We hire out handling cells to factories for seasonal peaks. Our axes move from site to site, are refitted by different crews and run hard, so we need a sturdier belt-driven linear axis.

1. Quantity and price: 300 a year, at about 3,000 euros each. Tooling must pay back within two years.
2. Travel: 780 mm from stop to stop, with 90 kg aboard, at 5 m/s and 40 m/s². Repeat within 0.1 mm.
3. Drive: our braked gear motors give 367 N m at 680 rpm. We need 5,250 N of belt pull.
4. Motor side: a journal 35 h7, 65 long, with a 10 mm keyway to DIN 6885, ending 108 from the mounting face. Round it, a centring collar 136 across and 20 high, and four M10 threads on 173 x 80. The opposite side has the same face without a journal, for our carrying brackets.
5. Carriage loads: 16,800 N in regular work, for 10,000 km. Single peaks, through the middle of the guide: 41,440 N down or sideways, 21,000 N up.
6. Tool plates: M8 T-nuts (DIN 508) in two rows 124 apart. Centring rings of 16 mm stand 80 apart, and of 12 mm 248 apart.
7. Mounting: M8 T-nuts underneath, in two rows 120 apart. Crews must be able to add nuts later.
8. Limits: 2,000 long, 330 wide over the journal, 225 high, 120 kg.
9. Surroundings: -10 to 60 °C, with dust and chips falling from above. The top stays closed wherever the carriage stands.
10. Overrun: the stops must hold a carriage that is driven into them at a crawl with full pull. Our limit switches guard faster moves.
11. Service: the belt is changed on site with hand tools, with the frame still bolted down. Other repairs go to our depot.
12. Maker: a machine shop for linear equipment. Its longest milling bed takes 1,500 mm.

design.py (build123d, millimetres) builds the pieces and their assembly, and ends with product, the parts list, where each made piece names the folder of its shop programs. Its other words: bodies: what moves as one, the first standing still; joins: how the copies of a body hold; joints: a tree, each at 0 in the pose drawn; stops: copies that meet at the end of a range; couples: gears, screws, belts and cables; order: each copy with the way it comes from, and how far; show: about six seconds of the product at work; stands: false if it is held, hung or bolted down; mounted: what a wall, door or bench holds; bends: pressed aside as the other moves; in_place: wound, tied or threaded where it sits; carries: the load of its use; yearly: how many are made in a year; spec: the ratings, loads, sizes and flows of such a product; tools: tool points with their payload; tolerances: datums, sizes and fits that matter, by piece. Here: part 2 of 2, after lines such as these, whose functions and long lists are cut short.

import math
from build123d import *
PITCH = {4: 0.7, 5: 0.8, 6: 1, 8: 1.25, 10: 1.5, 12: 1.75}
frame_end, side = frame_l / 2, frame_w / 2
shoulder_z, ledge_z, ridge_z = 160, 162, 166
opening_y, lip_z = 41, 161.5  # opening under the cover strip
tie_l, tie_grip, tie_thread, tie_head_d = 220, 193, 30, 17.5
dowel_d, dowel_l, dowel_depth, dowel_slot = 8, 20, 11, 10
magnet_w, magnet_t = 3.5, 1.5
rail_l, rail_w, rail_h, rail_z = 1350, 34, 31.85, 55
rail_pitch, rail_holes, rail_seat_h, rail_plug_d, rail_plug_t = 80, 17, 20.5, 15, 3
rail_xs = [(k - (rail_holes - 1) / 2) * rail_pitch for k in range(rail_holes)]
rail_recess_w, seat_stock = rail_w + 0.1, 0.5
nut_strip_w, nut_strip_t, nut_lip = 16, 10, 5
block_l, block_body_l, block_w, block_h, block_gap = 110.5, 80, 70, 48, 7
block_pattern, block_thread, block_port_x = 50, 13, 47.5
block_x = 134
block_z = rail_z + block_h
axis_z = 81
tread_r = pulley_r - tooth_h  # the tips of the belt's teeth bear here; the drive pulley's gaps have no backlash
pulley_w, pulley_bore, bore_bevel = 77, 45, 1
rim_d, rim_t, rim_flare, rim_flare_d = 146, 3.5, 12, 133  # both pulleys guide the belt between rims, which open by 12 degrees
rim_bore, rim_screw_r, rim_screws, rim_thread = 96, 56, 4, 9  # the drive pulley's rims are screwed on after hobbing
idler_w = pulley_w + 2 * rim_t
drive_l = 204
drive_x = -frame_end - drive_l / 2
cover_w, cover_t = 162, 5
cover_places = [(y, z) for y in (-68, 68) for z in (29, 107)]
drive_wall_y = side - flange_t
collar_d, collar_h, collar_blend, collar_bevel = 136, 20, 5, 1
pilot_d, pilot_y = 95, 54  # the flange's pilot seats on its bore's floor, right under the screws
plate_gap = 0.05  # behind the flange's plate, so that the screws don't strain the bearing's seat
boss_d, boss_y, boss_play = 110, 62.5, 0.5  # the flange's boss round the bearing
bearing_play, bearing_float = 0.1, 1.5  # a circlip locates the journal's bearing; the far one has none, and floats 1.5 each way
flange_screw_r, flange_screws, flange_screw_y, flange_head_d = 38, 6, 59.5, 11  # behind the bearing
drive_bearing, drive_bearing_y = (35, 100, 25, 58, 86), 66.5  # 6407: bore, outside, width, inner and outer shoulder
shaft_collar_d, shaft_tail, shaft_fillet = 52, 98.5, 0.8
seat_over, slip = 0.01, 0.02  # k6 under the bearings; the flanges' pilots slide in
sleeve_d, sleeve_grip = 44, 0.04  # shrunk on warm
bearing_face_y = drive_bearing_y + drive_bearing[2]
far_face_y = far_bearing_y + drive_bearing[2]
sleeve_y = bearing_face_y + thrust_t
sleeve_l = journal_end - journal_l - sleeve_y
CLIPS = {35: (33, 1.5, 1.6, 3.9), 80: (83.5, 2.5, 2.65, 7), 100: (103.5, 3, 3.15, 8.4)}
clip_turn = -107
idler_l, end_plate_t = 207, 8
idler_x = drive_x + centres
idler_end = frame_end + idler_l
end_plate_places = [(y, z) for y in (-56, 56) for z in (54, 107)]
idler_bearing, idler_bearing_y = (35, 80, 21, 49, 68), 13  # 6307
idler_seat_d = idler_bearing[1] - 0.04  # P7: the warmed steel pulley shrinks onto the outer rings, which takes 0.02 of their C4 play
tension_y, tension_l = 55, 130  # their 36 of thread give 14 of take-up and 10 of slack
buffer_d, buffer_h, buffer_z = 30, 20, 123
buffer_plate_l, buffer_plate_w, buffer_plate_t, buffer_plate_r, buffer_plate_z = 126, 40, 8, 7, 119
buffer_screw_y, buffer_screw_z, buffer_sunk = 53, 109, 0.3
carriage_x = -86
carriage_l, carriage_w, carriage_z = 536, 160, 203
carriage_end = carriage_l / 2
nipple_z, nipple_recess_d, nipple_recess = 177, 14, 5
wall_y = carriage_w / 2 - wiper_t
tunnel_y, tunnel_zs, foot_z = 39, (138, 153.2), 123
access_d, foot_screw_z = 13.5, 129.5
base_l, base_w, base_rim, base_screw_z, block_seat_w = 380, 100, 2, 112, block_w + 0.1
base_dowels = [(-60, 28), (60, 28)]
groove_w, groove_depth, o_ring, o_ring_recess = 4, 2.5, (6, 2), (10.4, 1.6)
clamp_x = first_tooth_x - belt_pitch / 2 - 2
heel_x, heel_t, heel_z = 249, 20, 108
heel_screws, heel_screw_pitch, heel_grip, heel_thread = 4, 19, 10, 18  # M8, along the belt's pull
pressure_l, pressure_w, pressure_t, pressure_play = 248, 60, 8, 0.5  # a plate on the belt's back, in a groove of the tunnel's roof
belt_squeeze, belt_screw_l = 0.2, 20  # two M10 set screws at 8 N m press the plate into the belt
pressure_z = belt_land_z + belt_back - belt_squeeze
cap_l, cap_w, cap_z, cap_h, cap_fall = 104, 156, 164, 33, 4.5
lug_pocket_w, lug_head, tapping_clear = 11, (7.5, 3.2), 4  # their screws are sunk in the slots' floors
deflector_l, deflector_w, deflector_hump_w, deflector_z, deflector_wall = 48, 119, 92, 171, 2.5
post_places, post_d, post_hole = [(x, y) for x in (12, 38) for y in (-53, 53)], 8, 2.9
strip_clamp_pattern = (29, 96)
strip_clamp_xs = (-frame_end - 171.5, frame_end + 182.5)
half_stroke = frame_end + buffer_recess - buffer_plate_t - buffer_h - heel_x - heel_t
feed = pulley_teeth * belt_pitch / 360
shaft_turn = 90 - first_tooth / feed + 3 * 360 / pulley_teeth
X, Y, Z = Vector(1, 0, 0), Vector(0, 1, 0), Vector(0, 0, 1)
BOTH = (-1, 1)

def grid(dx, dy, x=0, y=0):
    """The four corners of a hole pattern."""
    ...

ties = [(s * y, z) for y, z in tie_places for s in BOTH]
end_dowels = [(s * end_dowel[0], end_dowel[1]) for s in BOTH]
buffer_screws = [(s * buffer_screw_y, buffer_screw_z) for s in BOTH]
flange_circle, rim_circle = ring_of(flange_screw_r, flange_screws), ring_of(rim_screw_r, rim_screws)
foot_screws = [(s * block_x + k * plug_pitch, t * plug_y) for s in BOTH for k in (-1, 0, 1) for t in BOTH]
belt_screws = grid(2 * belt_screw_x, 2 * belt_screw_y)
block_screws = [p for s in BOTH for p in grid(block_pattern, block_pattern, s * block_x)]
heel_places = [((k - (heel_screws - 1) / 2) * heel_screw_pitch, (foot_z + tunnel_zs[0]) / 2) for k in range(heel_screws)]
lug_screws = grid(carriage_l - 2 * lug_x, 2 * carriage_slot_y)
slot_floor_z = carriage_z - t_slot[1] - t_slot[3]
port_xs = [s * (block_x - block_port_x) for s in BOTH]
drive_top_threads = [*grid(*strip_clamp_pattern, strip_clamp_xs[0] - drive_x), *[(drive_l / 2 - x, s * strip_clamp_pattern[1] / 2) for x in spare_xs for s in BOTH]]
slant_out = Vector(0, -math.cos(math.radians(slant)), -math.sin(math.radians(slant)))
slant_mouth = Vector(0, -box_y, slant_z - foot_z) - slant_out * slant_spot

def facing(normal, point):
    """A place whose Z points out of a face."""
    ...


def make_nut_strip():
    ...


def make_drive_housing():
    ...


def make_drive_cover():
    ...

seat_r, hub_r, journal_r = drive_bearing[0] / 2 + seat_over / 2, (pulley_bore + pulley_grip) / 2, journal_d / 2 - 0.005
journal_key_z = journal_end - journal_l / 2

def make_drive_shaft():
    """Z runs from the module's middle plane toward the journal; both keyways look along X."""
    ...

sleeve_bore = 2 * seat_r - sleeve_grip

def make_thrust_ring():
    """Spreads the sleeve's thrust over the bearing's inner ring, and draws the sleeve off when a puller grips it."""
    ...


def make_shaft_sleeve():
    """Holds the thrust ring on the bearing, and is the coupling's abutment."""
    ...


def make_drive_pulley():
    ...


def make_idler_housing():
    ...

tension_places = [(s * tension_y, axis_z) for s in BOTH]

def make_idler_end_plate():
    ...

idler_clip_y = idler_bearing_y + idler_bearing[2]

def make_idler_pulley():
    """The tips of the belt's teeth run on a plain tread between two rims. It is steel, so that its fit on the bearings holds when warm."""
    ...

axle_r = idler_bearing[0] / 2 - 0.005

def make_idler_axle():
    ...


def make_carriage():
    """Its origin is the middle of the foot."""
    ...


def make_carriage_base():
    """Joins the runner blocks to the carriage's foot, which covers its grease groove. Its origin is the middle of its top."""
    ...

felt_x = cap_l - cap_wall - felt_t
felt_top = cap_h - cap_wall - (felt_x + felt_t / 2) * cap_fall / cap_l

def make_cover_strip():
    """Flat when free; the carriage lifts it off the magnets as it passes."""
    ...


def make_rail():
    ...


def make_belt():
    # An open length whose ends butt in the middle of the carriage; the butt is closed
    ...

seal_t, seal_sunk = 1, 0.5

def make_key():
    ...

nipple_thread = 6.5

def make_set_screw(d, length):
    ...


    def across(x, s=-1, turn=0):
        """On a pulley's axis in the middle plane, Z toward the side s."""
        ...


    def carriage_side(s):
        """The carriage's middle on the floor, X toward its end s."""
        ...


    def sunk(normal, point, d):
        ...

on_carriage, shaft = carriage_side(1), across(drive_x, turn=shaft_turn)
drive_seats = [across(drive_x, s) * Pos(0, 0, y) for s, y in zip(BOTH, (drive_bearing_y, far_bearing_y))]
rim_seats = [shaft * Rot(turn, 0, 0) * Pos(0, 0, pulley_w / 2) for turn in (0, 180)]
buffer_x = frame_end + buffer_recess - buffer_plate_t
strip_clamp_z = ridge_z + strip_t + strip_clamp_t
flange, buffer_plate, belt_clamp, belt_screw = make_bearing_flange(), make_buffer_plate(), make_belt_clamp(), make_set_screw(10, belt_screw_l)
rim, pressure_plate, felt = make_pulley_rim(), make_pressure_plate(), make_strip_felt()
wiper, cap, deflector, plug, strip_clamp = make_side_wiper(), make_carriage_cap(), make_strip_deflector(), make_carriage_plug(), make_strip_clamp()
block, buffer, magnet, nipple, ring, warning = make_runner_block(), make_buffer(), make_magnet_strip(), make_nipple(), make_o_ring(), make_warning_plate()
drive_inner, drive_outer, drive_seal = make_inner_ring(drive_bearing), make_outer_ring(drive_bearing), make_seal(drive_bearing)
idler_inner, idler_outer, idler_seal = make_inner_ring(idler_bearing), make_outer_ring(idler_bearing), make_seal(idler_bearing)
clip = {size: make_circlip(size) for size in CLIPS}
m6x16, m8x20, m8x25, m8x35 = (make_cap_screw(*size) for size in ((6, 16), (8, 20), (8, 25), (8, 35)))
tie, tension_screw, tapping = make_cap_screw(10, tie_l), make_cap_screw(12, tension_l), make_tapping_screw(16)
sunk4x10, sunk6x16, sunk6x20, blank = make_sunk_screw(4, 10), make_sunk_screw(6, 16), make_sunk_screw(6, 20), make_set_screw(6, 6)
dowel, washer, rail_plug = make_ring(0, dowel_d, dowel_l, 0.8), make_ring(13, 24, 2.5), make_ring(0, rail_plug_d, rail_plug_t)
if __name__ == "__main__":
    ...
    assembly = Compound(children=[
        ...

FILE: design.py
        Location((0, 0, rail_z - nut_lip)) * make_nut_strip(),  # Nut strip-1
        Location((0, 0, rail_z)) * make_rail(),  # Ball rail-1
        *[Pos(x, 0, rail_z + rail_seat_h) * m8x35 for x in rail_xs],  # Rail screw
        *[Pos(x, 0, rail_z + rail_h - rail_plug_t) * rail_plug for x in rail_xs],  # Rail plug
        *[Pos(0, s * (opening_y + magnet_w / 2), ridge_z) * magnet for s in BOTH],  # Magnet strip
        *[facing(X, (s * frame_end - dowel_l / 2, y, z)) * dowel for s in BOTH for y, z in end_dowels],  # Housing dowel
        *[facing(X * s, (s * (frame_end + tie_grip), y, z)) * tie for s in BOTH for y, z in ties],  # Housing screw
        *[Plane((s * buffer_x, 0, buffer_plate_z), Y * -s, X * -s).location * buffer_plate for s in BOTH],  # Buffer plate
        *[sunk(X * -s, (s * (buffer_x + buffer_sunk), y, z), 6) * sunk6x20 for s in BOTH for y, z in buffer_screws],  # Buffer plate screw
        *[facing(X * -s, (s * buffer_x, 0, buffer_z)) * buffer for s in BOTH],  # Buffer

        Location((drive_x, 0, 0)) * make_drive_housing(),  # Drive housing-1
        *[across(drive_x, s) * flange for s in BOTH],  # Bearing flange
        *[across(drive_x, s) * Pos(x, y, flange_screw_y) * m6x16 for s in BOTH for x, y in flange_circle],  # Flange screw, thread lock
        *[seat * drive_outer for seat in drive_seats],  # Drive bearing outer ring
        *[seat * drive_inner for seat in drive_seats],  # Drive bearing inner ring
        *[seat * Pos(0, 0, z) * drive_seal for seat in drive_seats for z in (seal_sunk, drive_bearing[2] - seal_sunk - seal_t)],  # Drive bearing seal
        across(drive_x, turn=clip_turn) * Pos(0, 0, bearing_face_y) * clip[100],  # Flange circlip-1
        shaft * make_drive_shaft(),  # Drive shaft-1
        shaft * make_key(),  # Pulley key-1
        shaft * make_drive_pulley(),  # Drive pulley-1
        *[seat * rim for seat in rim_seats],  # Pulley rim
        *[seat * sunk(Z, (x, y, rim_t), 4) * sunk4x10 for seat in rim_seats for x, y in rim_circle],  # Rim screw, thread lock
        shaft * Pos(0, 0, -far_face_y - CLIPS[35][1]) * clip[35],  # Shaft circlip-1
        shaft * Pos(0, 0, bearing_face_y) * make_thrust_ring(),  # Thrust ring-1
        shaft * Pos(0, 0, sleeve_y) * make_shaft_sleeve(),  # Shaft sleeve-1
        Plane((drive_x - drive_l / 2, 0, 0), -Y, -X).location * make_drive_cover(),  # Drive cover-1
        *[sunk(-X, (drive_x - drive_l / 2 - cover_t, y, z), 6) * sunk6x16 for y, z in cover_places],  # Cover screw
        *[Pos(drive_x + x, y, ridge_z) * blank for x, y in drive_top_threads if x > 0],  # Blanking screw, thread lock

        Location((frame_end, 0, 0)) * make_idler_housing(),  # Idler housing-1
        *[Plane((frame_end + idler_l / 2, s * side, axis_z), X * -s, Y * s).location * warning for s in BOTH],  # Warning plate
        across(idler_x) * make_idler_axle(),  # Idler axle-1
        across(idler_x) * make_idler_pulley(),  # Idler pulley-1
        *[across(idler_x, s) * Pos(0, 0, idler_bearing_y) * idler_outer for s in BOTH],  # Idler bearing outer ring
        *[across(idler_x, s) * Pos(0, 0, idler_bearing_y) * idler_inner for s in BOTH],  # Idler bearing inner ring
        *[across(idler_x, s) * Pos(0, 0, idler_bearing_y + z) * idler_seal for s in BOTH for z in (seal_sunk, idler_bearing[2] - seal_sunk - seal_t)],  # Idler bearing seal
        *[across(idler_x, s) * Pos(0, 0, idler_clip_y) * clip[80] for s in BOTH],  # Idler circlip
        *[across(idler_x, s) * Pos(0, 0, idler_clip_y) * clip[35] for s in BOTH],  # Shaft circlip
        Plane((idler_end, 0, 0), Y, X).location * make_idler_end_plate(),  # Idler end plate-1
        *[facing(X, (idler_end + end_plate_t, y, z)) * m8x25 for y, z in end_plate_places],  # End plate screw
        *[facing(X, (idler_end + end_plate_t, y, z)) * washer for y, z in tension_places],  # Tension washer
        *[facing(X, (idler_end + end_plate_t + 2.5, y, z)) * tension_screw for y, z in tension_places],  # Tension screw, thread lock
        Location((drive_x, 0, axis_z)) * make_belt(),  # Toothed belt-1

        *[carriage_side(s) * Pos(block_x, 0, rail_z) * block for s in BOTH],  # Runner block
        on_carriage * Pos(0, 0, foot_z) * make_carriage_base(),  # Carriage base-1
        *[on_carriage * Pos(x, 0, block_z + o_ring_recess[1] / 2) * ring for x in port_xs],  # O-ring
        *[on_carriage * Pos(x, y, base_screw_z) * m8x20 for x, y in block_screws],  # Block screw, thread lock
        *[on_carriage * Pos(x, y, foot_z - dowel_l / 2) * dowel for x, y in base_dowels],  # Carriage dowel
        on_carriage * Pos(0, 0, foot_z) * make_carriage(),  # Carriage-1
        *[on_carriage * Pos(x, y, foot_screw_z) * m8x25 for x, y in foot_screws],  # Carriage screw, thread lock
        *[on_carriage * Pos(x, y, carriage_z) * plug for x, y in foot_screws + belt_screws],  # Carriage plug
        on_carriage * Pos(0, 0, foot_z) * facing(slant_out, slant_mouth) * make_set_screw(5, 5),  # Grease plug, thread lock-1
        *[on_carriage * facing(Y * s, (0, s * (wall_y - nipple_recess), nipple_z)) * nipple for s in BOTH],  # Grease nipple
        *[carriage_side(s) * Pos(0, wall_y, nipple_z) * wiper for s in BOTH],  # Side wiper
        *[carriage_side(s) * Pos(heel_x, 0, tunnel_zs[0]) * belt_clamp for s in BOTH],  # Belt clamp
        *[carriage_side(s) * facing(X, (heel_x + heel_grip, y, z)) * m8x25 for s in BOTH for y, z in heel_places],  # Clamp screw, thread lock
        *[carriage_side(s) * Pos(carriage_end, 0, pressure_z) * pressure_plate for s in BOTH],  # Pressure plate
        *[on_carriage * Pos(x, y, pressure_z + pressure_t + belt_screw_l) * belt_screw for x, y in belt_screws],  # Belt screw, thread lock
        *[carriage_side(s) * Pos(carriage_end, 0, cap_z) * cap for s in BOTH],  # Carriage cap
        *[carriage_side(s) * Plane((carriage_end + felt_x, 0, cap_z + felt_top), Y, X).location * felt for s in BOTH],  # Strip felt
        *[on_carriage * Pos(x, y, slot_floor_z - lug_head[1]) * tapping for x, y in lug_screws],  # Cap screw
        *[carriage_side(s) * Pos(carriage_end, 0, deflector_z) * deflector for s in BOTH],  # Strip deflector
        *[carriage_side(s) * facing(-Z, (carriage_end + x, y, deflector_z)) * tapping for s in BOTH for x, y in post_places],  # Deflector screw

        Location((0, 0, ridge_z)) * make_cover_strip(),  # Cover strip-1
        *[Pos(x, 0, strip_clamp_z) * strip_clamp for x in strip_clamp_xs],  # Strip clamp
        *[sunk(Z, (x, y, strip_clamp_z), 6) * sunk6x20 for at in strip_clamp_xs for x, y in grid(*strip_clamp_pattern, at)],  # Strip clamp screw
    ])


def copies(name, last, first=1):
    return [f"{name}-{k}" for k in range(first, last + 1)]


def put(names, way, travel):
    return {"put": [names] if isinstance(names, str) else names, "from": list(way), "travel": travel}


def made(folder, material, finish, **more):
    return {"folder": folder, "material": material, "finish": finish, **more}


def bought(name, material, finish, grams, **more):
    return {"bought": name, "material": material, "finish": finish, "grams": grams, **more}


def bearing_copies(name, k):
    return [f"{name} bearing outer ring-{k}", f"{name} bearing inner ring-{k}", *copies(f"{name} bearing seal", 2 * k, 2 * k - 1)]


def threaded(male, d, pitch, top, bottom):
    return {"male": male, "d": d, "pitch": pitch, "from": list(top), "to": list(bottom)}


PROFILE, BILLET, SHEET = "aluminium 6063-T6", "aluminium 6061-T6", "aluminium 5052-H32"
BRIGHT, BLACK, BLACK_PLASTIC = "aluminium", "#2b2c2f anodised", "#2e2f32 plastic"
DRIVE_BEARING, IDLER_BEARING = "deep-groove ball bearing 6407-2RS 35 x 100 x 25", "deep-groove ball bearing 6307-2RS C4 35 x 80 x 21"
SIDES = ((1, -Y), (2, Y))
ENDS = ((1, -X), (2, X))

product = {
    "name": "Toothed-belt linear axis, size 165",
    "yearly": 300,
    "pieces": {
        "Frame": made("frame", PROFILE, BRIGHT),
        "Nut strip": made("nut_strip", "steel C45", "zinc steel"),
        "Drive housing": made("drive_housing", PROFILE, BLACK),
        "Bearing flange": made("bearing_flange", BILLET, BRIGHT),
        "Drive cover": made("drive_cover", SHEET, BLACK),
        "Drive shaft": made("drive_shaft", "alloy steel 42CrMo4", "steel"),
        "Thrust ring": made("thrust_ring", "steel C45", "steel"),
        "Shaft sleeve": made("shaft_sleeve", "steel C45", "blackened steel"),
        "Drive pulley": made("drive_pulley", BILLET, BRIGHT),
        "Pulley rim": made("pulley_rim", BILLET, BRIGHT),
        "Idler housing": made("idler_housing", PROFILE, BLACK),
        "Idler end plate": made("idler_end_plate", BILLET, BLACK),
        "Idler pulley": made("idler_pulley", "steel C45", "blackened steel"),
        "Idler axle": made("idler_axle", "steel C45", "steel"),
        "Buffer plate": made("buffer_plate", "alloy steel 42CrMo4", "zinc steel"),
        "Carriage": made("carriage", PROFILE, BRIGHT),
        "Carriage base": made("carriage_base", BILLET, BRIGHT),
        "Belt clamp": made("belt_clamp", BILLET, BRIGHT),
        "Pressure plate": made("pressure_plate", "mild steel S235", "zinc steel"),
        "Side wiper": made("side_wiper", "PA6-GF30", BLACK_PLASTIC),
        "Carriage cap": made("carriage_cap", "PA6", BLACK_PLASTIC),
        "Strip felt": made("strip_felt", "felt", "grey felt"),
        "Strip deflector": made("strip_deflector", "acetal (POM)", "white plastic"),
        "Carriage plug": made("carriage_plug", "PA6", BLACK_PLASTIC),
        "Cover strip": made("cover_strip", "stainless spring steel 301", "chrome", flexible=True),
        "Strip clamp": made("strip_clamp", BILLET, BLACK),
        "Ball rail": bought("profile ball rail size 35, 1350 long", "bearing steel 100Cr6", "steel", 8500),
        "Runner block": bought("ball runner block size 35, slim, C 51.8 kN", "bearing steel 100Cr6", "steel", 1150,
                               threads=[threaded(False, 8, PITCH[8], (x, y, block_h), (x, y, block_h - block_thread)) for x, y in grid(block_pattern, block_pattern)]),
        "Rail plug": bought("cover cap 15 for rail holes", "PA6", BLACK_PLASTIC, 0.5),
        "Toothed belt": bought("toothed belt 75 AT20, steel cords, 3540 long", "TPU", "#d8d6cc rubber", 2580),
        "Drive bearing outer ring": bought(DRIVE_BEARING, "bearing steel 100Cr6", "steel", 640),
        "Drive bearing inner ring": bought(DRIVE_BEARING, "bearing steel 100Cr6", "steel", 300),
        "Drive bearing seal": bought(DRIVE_BEARING, "rubber NBR", "black rubber", 6),
        "Idler bearing outer ring": bought(IDLER_BEARING, "bearing steel 100Cr6", "steel", 310),
        "Idler bearing inner ring": bought(IDLER_BEARING, "bearing steel 100Cr6", "steel", 140),
        "Idler bearing seal": bought(IDLER_BEARING, "rubber NBR", "black rubber", 4),
        "Flange circlip": bought("circlip DIN 472 100 x 3", "spring steel", "blackened steel", 42, flexible=True),
        "Idler circlip": bought("circlip DIN 472 80 x 2.5", "spring steel", "blackened steel", 22, flexible=True),
        "Shaft circlip": bought("circlip DIN 471 35 x 1.5", "spring steel", "blackened steel", 4, flexible=True),
        "Pulley key": bought("parallel key DIN 6885 A 14 x 9 x 70", "steel C45", "steel", 66),
        "Buffer": bought("polyurethane buffer 30 x 20 with steel stud M8, thread lock", "TPU", "#c8a030 rubber", 28, threads=[threaded(True, 8, PITCH[8], (0, 0, 0), (0, 0, -buffer_plate_t))]),
        "Magnet strip": bought("self-adhesive magnetic strip 3.5 x 1.5", "bonded ferrite", "#3a3633 plastic", 26),
        "Warning plate": bought("self-adhesive plate 120 x 50 x 0.5, printed LEVEL USE ONLY", SHEET, "#e8b71c anodised", 8),
        "Grease nipple": bought("funnel grease nipple DIN 3405 A M8 x 1", "steel", "zinc steel", 3, threads=[threaded(True, 8, 1, (0, 0, 0), (0, 0, -nipple_thread))]),
        "O-ring": {"bought": "ORING 6x2"},
        "Rail screw": {"bought": "ISO4762 M8x35"},
        "Housing screw": {"bought": f"ISO4762 M10x{tie_l}", "finish": "zinc steel"},
        "Housing dowel": {"bought": "ISO2338 8x20"},
        "Carriage dowel": {"bought": "ISO2338 8x20"},
        "Buffer plate screw": {"bought": "ISO10642 M6x20", "finish": "zinc steel"},
        "Flange screw, thread lock": {"bought": "ISO4762 M6x16"},
        "Rim screw, thread lock": {"bought": "ISO10642 M4x10"},
        "Cover screw": {"bought": "ISO10642 M6x16", "finish": "zinc steel"},
        "Blanking screw, thread lock": {"bought": "ISO4026 M6x6", "finish": "zinc steel"},
        "End plate screw": {"bought": "ISO4762 M8x25"},
        "Tension washer": {"bought": "ISO7089 M12"},
        "Tension screw, thread lock": {"bought": f"ISO4762 M12x{tension_l}"},
        "Block screw, thread lock": {"bought": "ISO4762 M8x20"},
        "Carriage screw, thread lock": {"bought": "ISO4762 M8x25"},
        "Grease plug, thread lock": {"bought": "ISO4026 M5x5"},
        "Clamp screw, thread lock": {"bought": "ISO4762 M8x25"},
        "Belt screw, thread lock": {"bought": f"ISO4026 M10x{belt_screw_l}"},
        "Cap screw": {"bought": "TAPPING 3.5x16"},
        "Deflector screw": {"bought": "TAPPING 3.5x16"},
        "Strip clamp screw": {"bought": "ISO10642 M6x20", "finish": "zinc steel"},
    },
    "bodies": {
        "frame": ["Frame-1"],
        "shaft": ["Drive shaft-1", "Pulley key-1", "Drive pulley-1", "Shaft circlip-1", "Thrust ring-1", "Shaft sleeve-1", *copies("Drive bearing inner ring", 2),
                  *copies("Pulley rim", 2), *copies("Rim screw, thread lock", 2 * rim_screws)],
        "idler": ["Idler pulley-1", *copies("Idler bearing outer ring", 2), *copies("Idler bearing seal", 4), *copies("Idler circlip", 2)],
        "carriage": ["Carriage-1", "Carriage base-1", "Grease plug, thread lock-1", *copies("Block screw, thread lock", 8), *copies("Carriage screw, thread lock", 12), *copies("Carriage plug", 16), *copies("Deflector screw", 8),
                     *copies("Clamp screw, thread lock", 2 * heel_screws), *[c for name in ("Belt screw, thread lock", "Cap screw") for c in copies(name, 4)],
                     *[c for name in ("Runner block", "O-ring", "Carriage dowel", "Grease nipple", "Side wiper", "Belt clamp", "Pressure plate", "Carriage cap", "Strip felt", "Strip deflector") for c in copies(name, 2)]],
    },
    "joins": [
        *[[c, "Ball rail-1", "press"] for c in copies("Rail plug", rail_holes)],
        *[[c, "Frame-1", "glue"] for c in copies("Magnet strip", 2)],
        *[[c, "Idler housing-1", "glue"] for c in copies("Warning plate", 2)],
        *[[c, "Frame-1", "press"] for c in copies("Housing dowel", 4)],
        *[[c, "Carriage base-1", "press"] for c in copies("Carriage dowel", 2)],
        *[[c, "Carriage-1", "snap"] for c in copies("Carriage plug", 16)],
        ["Flange circlip-1", "Bearing flange-1", "snap"],
        *[[c, "Drive shaft-1", "press"] for c in ("Drive pulley-1", "Shaft sleeve-1", *copies("Drive bearing inner ring", 2))],
        *[[c, "Idler pulley-1", "press"] for c in copies("Idler bearing outer ring", 2)],
        *[[c, "Cover strip-1", "clamp"] for c in copies("Strip clamp", 2)],
    ],
    "joints": [
        {"name": "shaft", "type": "hinge", "on": "frame", "moves": "shaft", "at": [drive_x, 0, axis_z], "axis": [0, 1, 0], "range": [(s * half_stroke - carriage_x) / feed for s in BOTH]},
        {"name": "idler", "type": "hinge", "on": "frame", "moves": "idler", "at": [idler_x, 0, axis_z], "axis": [0, 1, 0]},
        {"name": "carriage", "type": "slide", "on": "frame", "moves": "carriage", "at": [carriage_x, 0, rail_z + rail_h], "axis": [1, 0, 0], "range": [-half_stroke - carriage_x, half_stroke - carriage_x]},
    ],
    "stops": [{"joint": "carriage", "at": way.X * half_stroke - carriage_x, "between": [f"Belt clamp-{k}", f"Buffer-{k}"]} for k, way in ENDS],
    "couples": [
        {"follows": "carriage", "drive": "shaft", "ratio": feed, "between": ["Belt clamp-1", "Drive pulley-1"], "belt": "Toothed belt-1"},
        {"follows": "idler", "drive": "shaft", "between": ["Idler pulley-1", "Drive pulley-1"], "belt": "Toothed belt-1"},
    ],
    # The strip's hump travels with the carriage: the deflectors lift it, the felts lay it down, and it passes clear through the carriage's channel
    "bends": [["Cover strip-1", c] for c in (*copies("Strip felt", 2), *copies("Strip deflector", 2))],
    "order": [
        {"put": ["Frame-1"]},
        put("Nut strip-1", X, 1400),
        put("Ball rail-1", Z, 130),
        put(copies("Rail screw", rail_holes), Z, 140),
        put(copies("Rail plug", rail_holes), Z, 100),
        put(copies("Magnet strip", 2), Z, 20),
        {"group": "carriage", "steps": [
            {"put": ["Carriage base-1"]},
            put(copies("O-ring", 2), -Z, 20),
            put(copies("Runner block", 2), -Z, 20),
            put(copies("Block screw, thread lock", 8), Z, 40),
            put(copies("Carriage dowel", 2), Z, 20),
            put("Carriage-1", Z, 30),
            put(copies("Carriage screw, thread lock", 12), Z, 110),
            put("Grease plug, thread lock-1", slant_out, 40),
            put(copies("Side wiper", 2), X, 550),
            *[put(f"Grease nipple-{k}", way, 25) for k, way in SIDES]]},
        put("@carriage", X, 1200),
        *[put(copies("Housing dowel", 2 * k, 2 * k - 1), way, 20) for k, way in ENDS],
        {"group": "drive head", "steps": [
            {"put": ["Drive housing-1"]},
            {"group": "drive pulley", "steps": [{"put": ["Drive pulley-1"]}, *[step for k, way in SIDES for step in (
                put(f"Pulley rim-{k}", way, 20), put(copies("Rim screw, thread lock", rim_screws * k, rim_screws * (k - 1) + 1), way, 20))]]},
            # The housing lies on its far side, and the warm pulley on a mandrel that the shaft pushes out ahead of it
            put("@drive pulley", -X, 180),
            {"group": "keyed shaft", "steps": [{"put": ["Drive shaft-1"]}, put("Pulley key-1", (math.cos(math.radians(shaft_turn)), 0, math.sin(math.radians(shaft_turn))), 20)]},
            put("@keyed shaft", -Y, 200),
            *[step for k, way in SIDES for step in (
                put(f"Bearing flange-{k}", way, 150),
                put(copies("Flange screw, thread lock", flange_screws * k, flange_screws * (k - 1) + 1), way, 160),
                put(bearing_copies("Drive", k), way, 140))],
            put("Flange circlip-1", -Y, 110),
            put("Thrust ring-1", -Y, 110),
            put("Shaft sleeve-1", -Y, 110),
            put("Shaft circlip-1", Y, 20),
            put(copies("Blanking screw, thread lock", 4), Z, 20),
            put("Buffer plate-1", X, 20),
            put(copies("Buffer plate screw", 2), X, 30),
            put("Buffer-1", X, 20)]},
        put("@drive head", -X, 40),
        put(copies("Housing screw", 4), -X, 240),
        {"group": "idler housing", "steps": [{"put": ["Idler housing-1"]}, put("Buffer plate-2", -X, 20), put(copies("Buffer plate screw", 4, 3), -X, 30), put("Buffer-2", -X, 20)]},
        put("@idler housing", X, 40),
        put(copies("Housing screw", 8, 5), X, 240),
        {"group": "idler", "steps": [
            {"put": ["Idler axle-1"]},
            *[step for k, way in SIDES for step in (put(bearing_copies("Idler", k), way, 60), put(f"Shaft circlip-{k + 1}", way, 40))],
            put("Idler pulley-1", Y, 120),
            *[put(f"Idler circlip-{k}", way, 40) for k, way in SIDES]]},
        put("@idler", X, 200),
        # The belt is threaded first, and each clamp goes in through the frame's opening with a belt end lying in its teeth;
        # with the idler run in, the slack belt is lifted out of the opening while the clamp screws are driven
        *[step for k, way in ENDS for step in (
            {"put": [f"Belt clamp-{k}"], "path": [list(way * (carriage_end - clamp_x + 5)), [0, 0, 80]]},
            {"put": copies("Clamp screw, thread lock", heel_screws * k, heel_screws * (k - 1) + 1), "path": [list(way * 40), [0, 0, 80]]})],
        {"put": ["Toothed belt-1"], "in_place": "threaded"},
        *[{"put": [f"Pressure plate-{k}"], "path": [list(way * (pressure_l + 5)), [0, 0, 60]]} for k, way in ENDS],
        put(copies("Belt screw, thread lock", 4), Z, 90),
        put("Idler end plate-1", X, 20),
        put(copies("End plate screw", 4), X, 40),
        put(copies("Tension washer", 2), X, 20),
        put(copies("Tension screw, thread lock", 2), X, 160),
        put("Drive cover-1", -X, 20),
        put(copies("Cover screw", 4), -X, 30),
        # The strip is threaded through the carriage first, and each cap is run onto an end of it before it is screwed on
        *[step for k, way in ENDS for step in (
            {"group": f"cap {k}", "steps": [{"put": [f"Carriage cap-{k}"]}, put(f"Strip felt-{k}", -Z, 30), put(f"Strip deflector-{k}", -Z, 30), put(copies("Deflector screw", 4 * k, 4 * k - 3), -Z, 30)]},
            {"put": [f"@cap {k}"], "path": [list(way * 20), [0, 0, 50]]})],
        put(copies("Cap screw", 4), Z, 40),
        {"put": ["Cover strip-1"], "in_place": "threaded"},
        put(copies("Strip clamp", 2), Z, 50),
        put(copies("Strip clamp screw", 8), Z, 60),
        put(copies("Carriage plug", 16), Z, 20),
        *[put(f"Warning plate-{k}", way, 20) for k, way in SIDES],
    ],
    "show": [{"move": {"shaft": 380}, "seconds": 1.5}, {"move": {"shaft": -240}, "seconds": 2}, {"move": {"shaft": 200}, "seconds": 1.5}, {"move": {"shaft": 0}, "seconds": 1}],
    "tools": [{"on": "Carriage-1", "at": [carriage_x, 0, carriage_z], "payload_kg": 90}],  # an estimate: the belt's 5,250 N speed up this and the carriage at 47 m/s2
    "carries": [{"on": ["Carriage-1"], "newtons": 16800}],  # a fifth of the guide's dynamic capacity
    "spec": {
        "size": [1795, 293, 203],
        "grams": 92500,  # an estimate: 41 kg, and 38 kg a metre of frame
        "celsius": [-10, 60],
        "rpm": 680,
        "flows": [{"of": "grease", "in": [carriage_x, -wall_y + nipple_recess + 1, nipple_z], "out": [carriage_x + x, 0, block_z - 5], "bore": 2} for x in port_xs],
        # It is sold without a motor: rated is the most that the customer's drive may put on the journal
        "work": [{"drive": "shaft", "by": "motor", "out": "carriage", "travel": 2 * half_stroke, "newtons": 5250, "rated": 367000}],
        # The permitted forces act one at a time at the middle of the guide; they are put on the carriage
        "loads": [{"joint": "shaft", "newton_metres": 367}, {"on": "Carriage-1", "newtons": 41440, "way": [0, 0, -1]}, {"on": "Carriage-1", "newtons": 21000, "way": [0, 0, 1]},
                  {"on": "Carriage-1", "newtons": 41440, "way": [0, 1, 0]}],
    },
    "tolerances": {
        "Frame": {"general": "ISO 2768-mK", "datums": [[0, 10, rail_z], [0, rail_recess_w / 2, rail_z + 1], [-frame_end, side - 20, shoulder_z - 5]],
                  "features": [{"at": [0, -rail_recess_w / 2, rail_z + 1], "place": 0.05}]},
        "Drive housing": {"general": "ISO 2768-mK", "datums": [[drive_l / 2, drive_wall_y - 5, axis_z], [drive_l / 2 - 5, *end_dowels[0]]],
                          "features": [feature for s in BOTH for feature in (
                              {"at": [pilot_d / 2, s * (pilot_y + 4), axis_z], "size": "H7", "position": 0.06, "ra": 1.6},
                              {"at": [0, s * pilot_y, axis_z + flange_screw_r], "place": 0.02}, {"at": [boss_d / 2 + 10, s * drive_wall_y, axis_z], "place": 0.02})]},
        "Bearing flange": {"general": "ISO 2768-mK", "datums": [[0, flange_screw_r, pilot_y], [pilot_d / 2 - slip, 0, pilot_y + 4]],
                           "features": [{"at": [pilot_d / 2 - slip, 0, pilot_y + 4], "size": "js7", "ra": 1.6}, {"at": [boss_d / 2 + 10, 0, drive_wall_y + plate_gap], "place": 0.02},
                                        {"at": [drive_bearing[1] / 2, 0, drive_bearing_y + 10], "size": "H7", "position": 0.06, "ra": 0.8},
                                        {"at": [0, drive_bearing[1] / 2 - 4, drive_bearing_y - bearing_play], "place": 0.05},
                                        {"at": [0, drive_bearing[1] / 2 + 1, bearing_face_y + CLIPS[100][2]], "place": 0.05},
                                        {"at": [collar_d / 2, 0, side + collar_h / 2], "size": "h7", "position": 0.06, "ra": 1.6}]},
        "Drive shaft": {"general": "ISO 2768-fH", "datums": [[seat_r + 4, 0, drive_bearing_y], [0, seat_r, drive_bearing_y + 10]],
                        "features": [*[{"at": [0, seat_r, s * (drive_bearing_y + 10)], "size": "js6", "ra": 0.4} for s in BOTH],
                                     {"at": [0, hub_r, 0], "size": "js6", "ra": 0.8}, {"at": [0, journal_r, journal_key_z], "size": "js6", "ra": 0.8}]},
        "Drive pulley": {"general": "ISO 2768-fH", "datums": [[0, shaft_collar_d / 2 + 5, pulley_w / 2], [0, pulley_bore / 2, 0]], "features": [{"at": [0, pulley_bore / 2, 0], "size": "H6", "ra": 0.8}]},
        "Shaft sleeve": {"general": "ISO 2768-fH", "datums": [[sleeve_d / 2 - 2, 0, 0], [sleeve_bore / 2, 0, sleeve_l / 2]], "features": [{"at": [sleeve_bore / 2, 0, sleeve_l / 2], "size": "JS7", "ra": 0.8}]},
        "Idler pulley": {"general": "ISO 2768-mK", "datums": [[tread_r - 10, 0, idler_w / 2], [idler_seat_d / 2, 0, 0]], "features": [{"at": [idler_seat_d / 2, 0, 0], "size": "JS7", "ra": 0.8}]},
        "Idler axle": {"general": "ISO 2768-fH", "datums": [[axle_r + 3, 0, idler_bearing_y], [axle_r, 0, idler_bearing_y + 10]],
                       "features": [{"at": [axle_r, 0, s * (idler_bearing_y + 10)], "size": "js6", "ra": 0.8} for s in BOTH]},
        "Carriage base": {"general": "ISO 2768-mK", "datums": [[0, 10, block_z - foot_z], [0, block_seat_w / 2, block_z - foot_z - base_rim / 2]],
                          "features": [{"at": [0, -block_seat_w / 2, block_z - foot_z - base_rim / 2], "place": 0.05}]},
    },
    "stands": False,
    "mounted": ["Frame-1"],
}
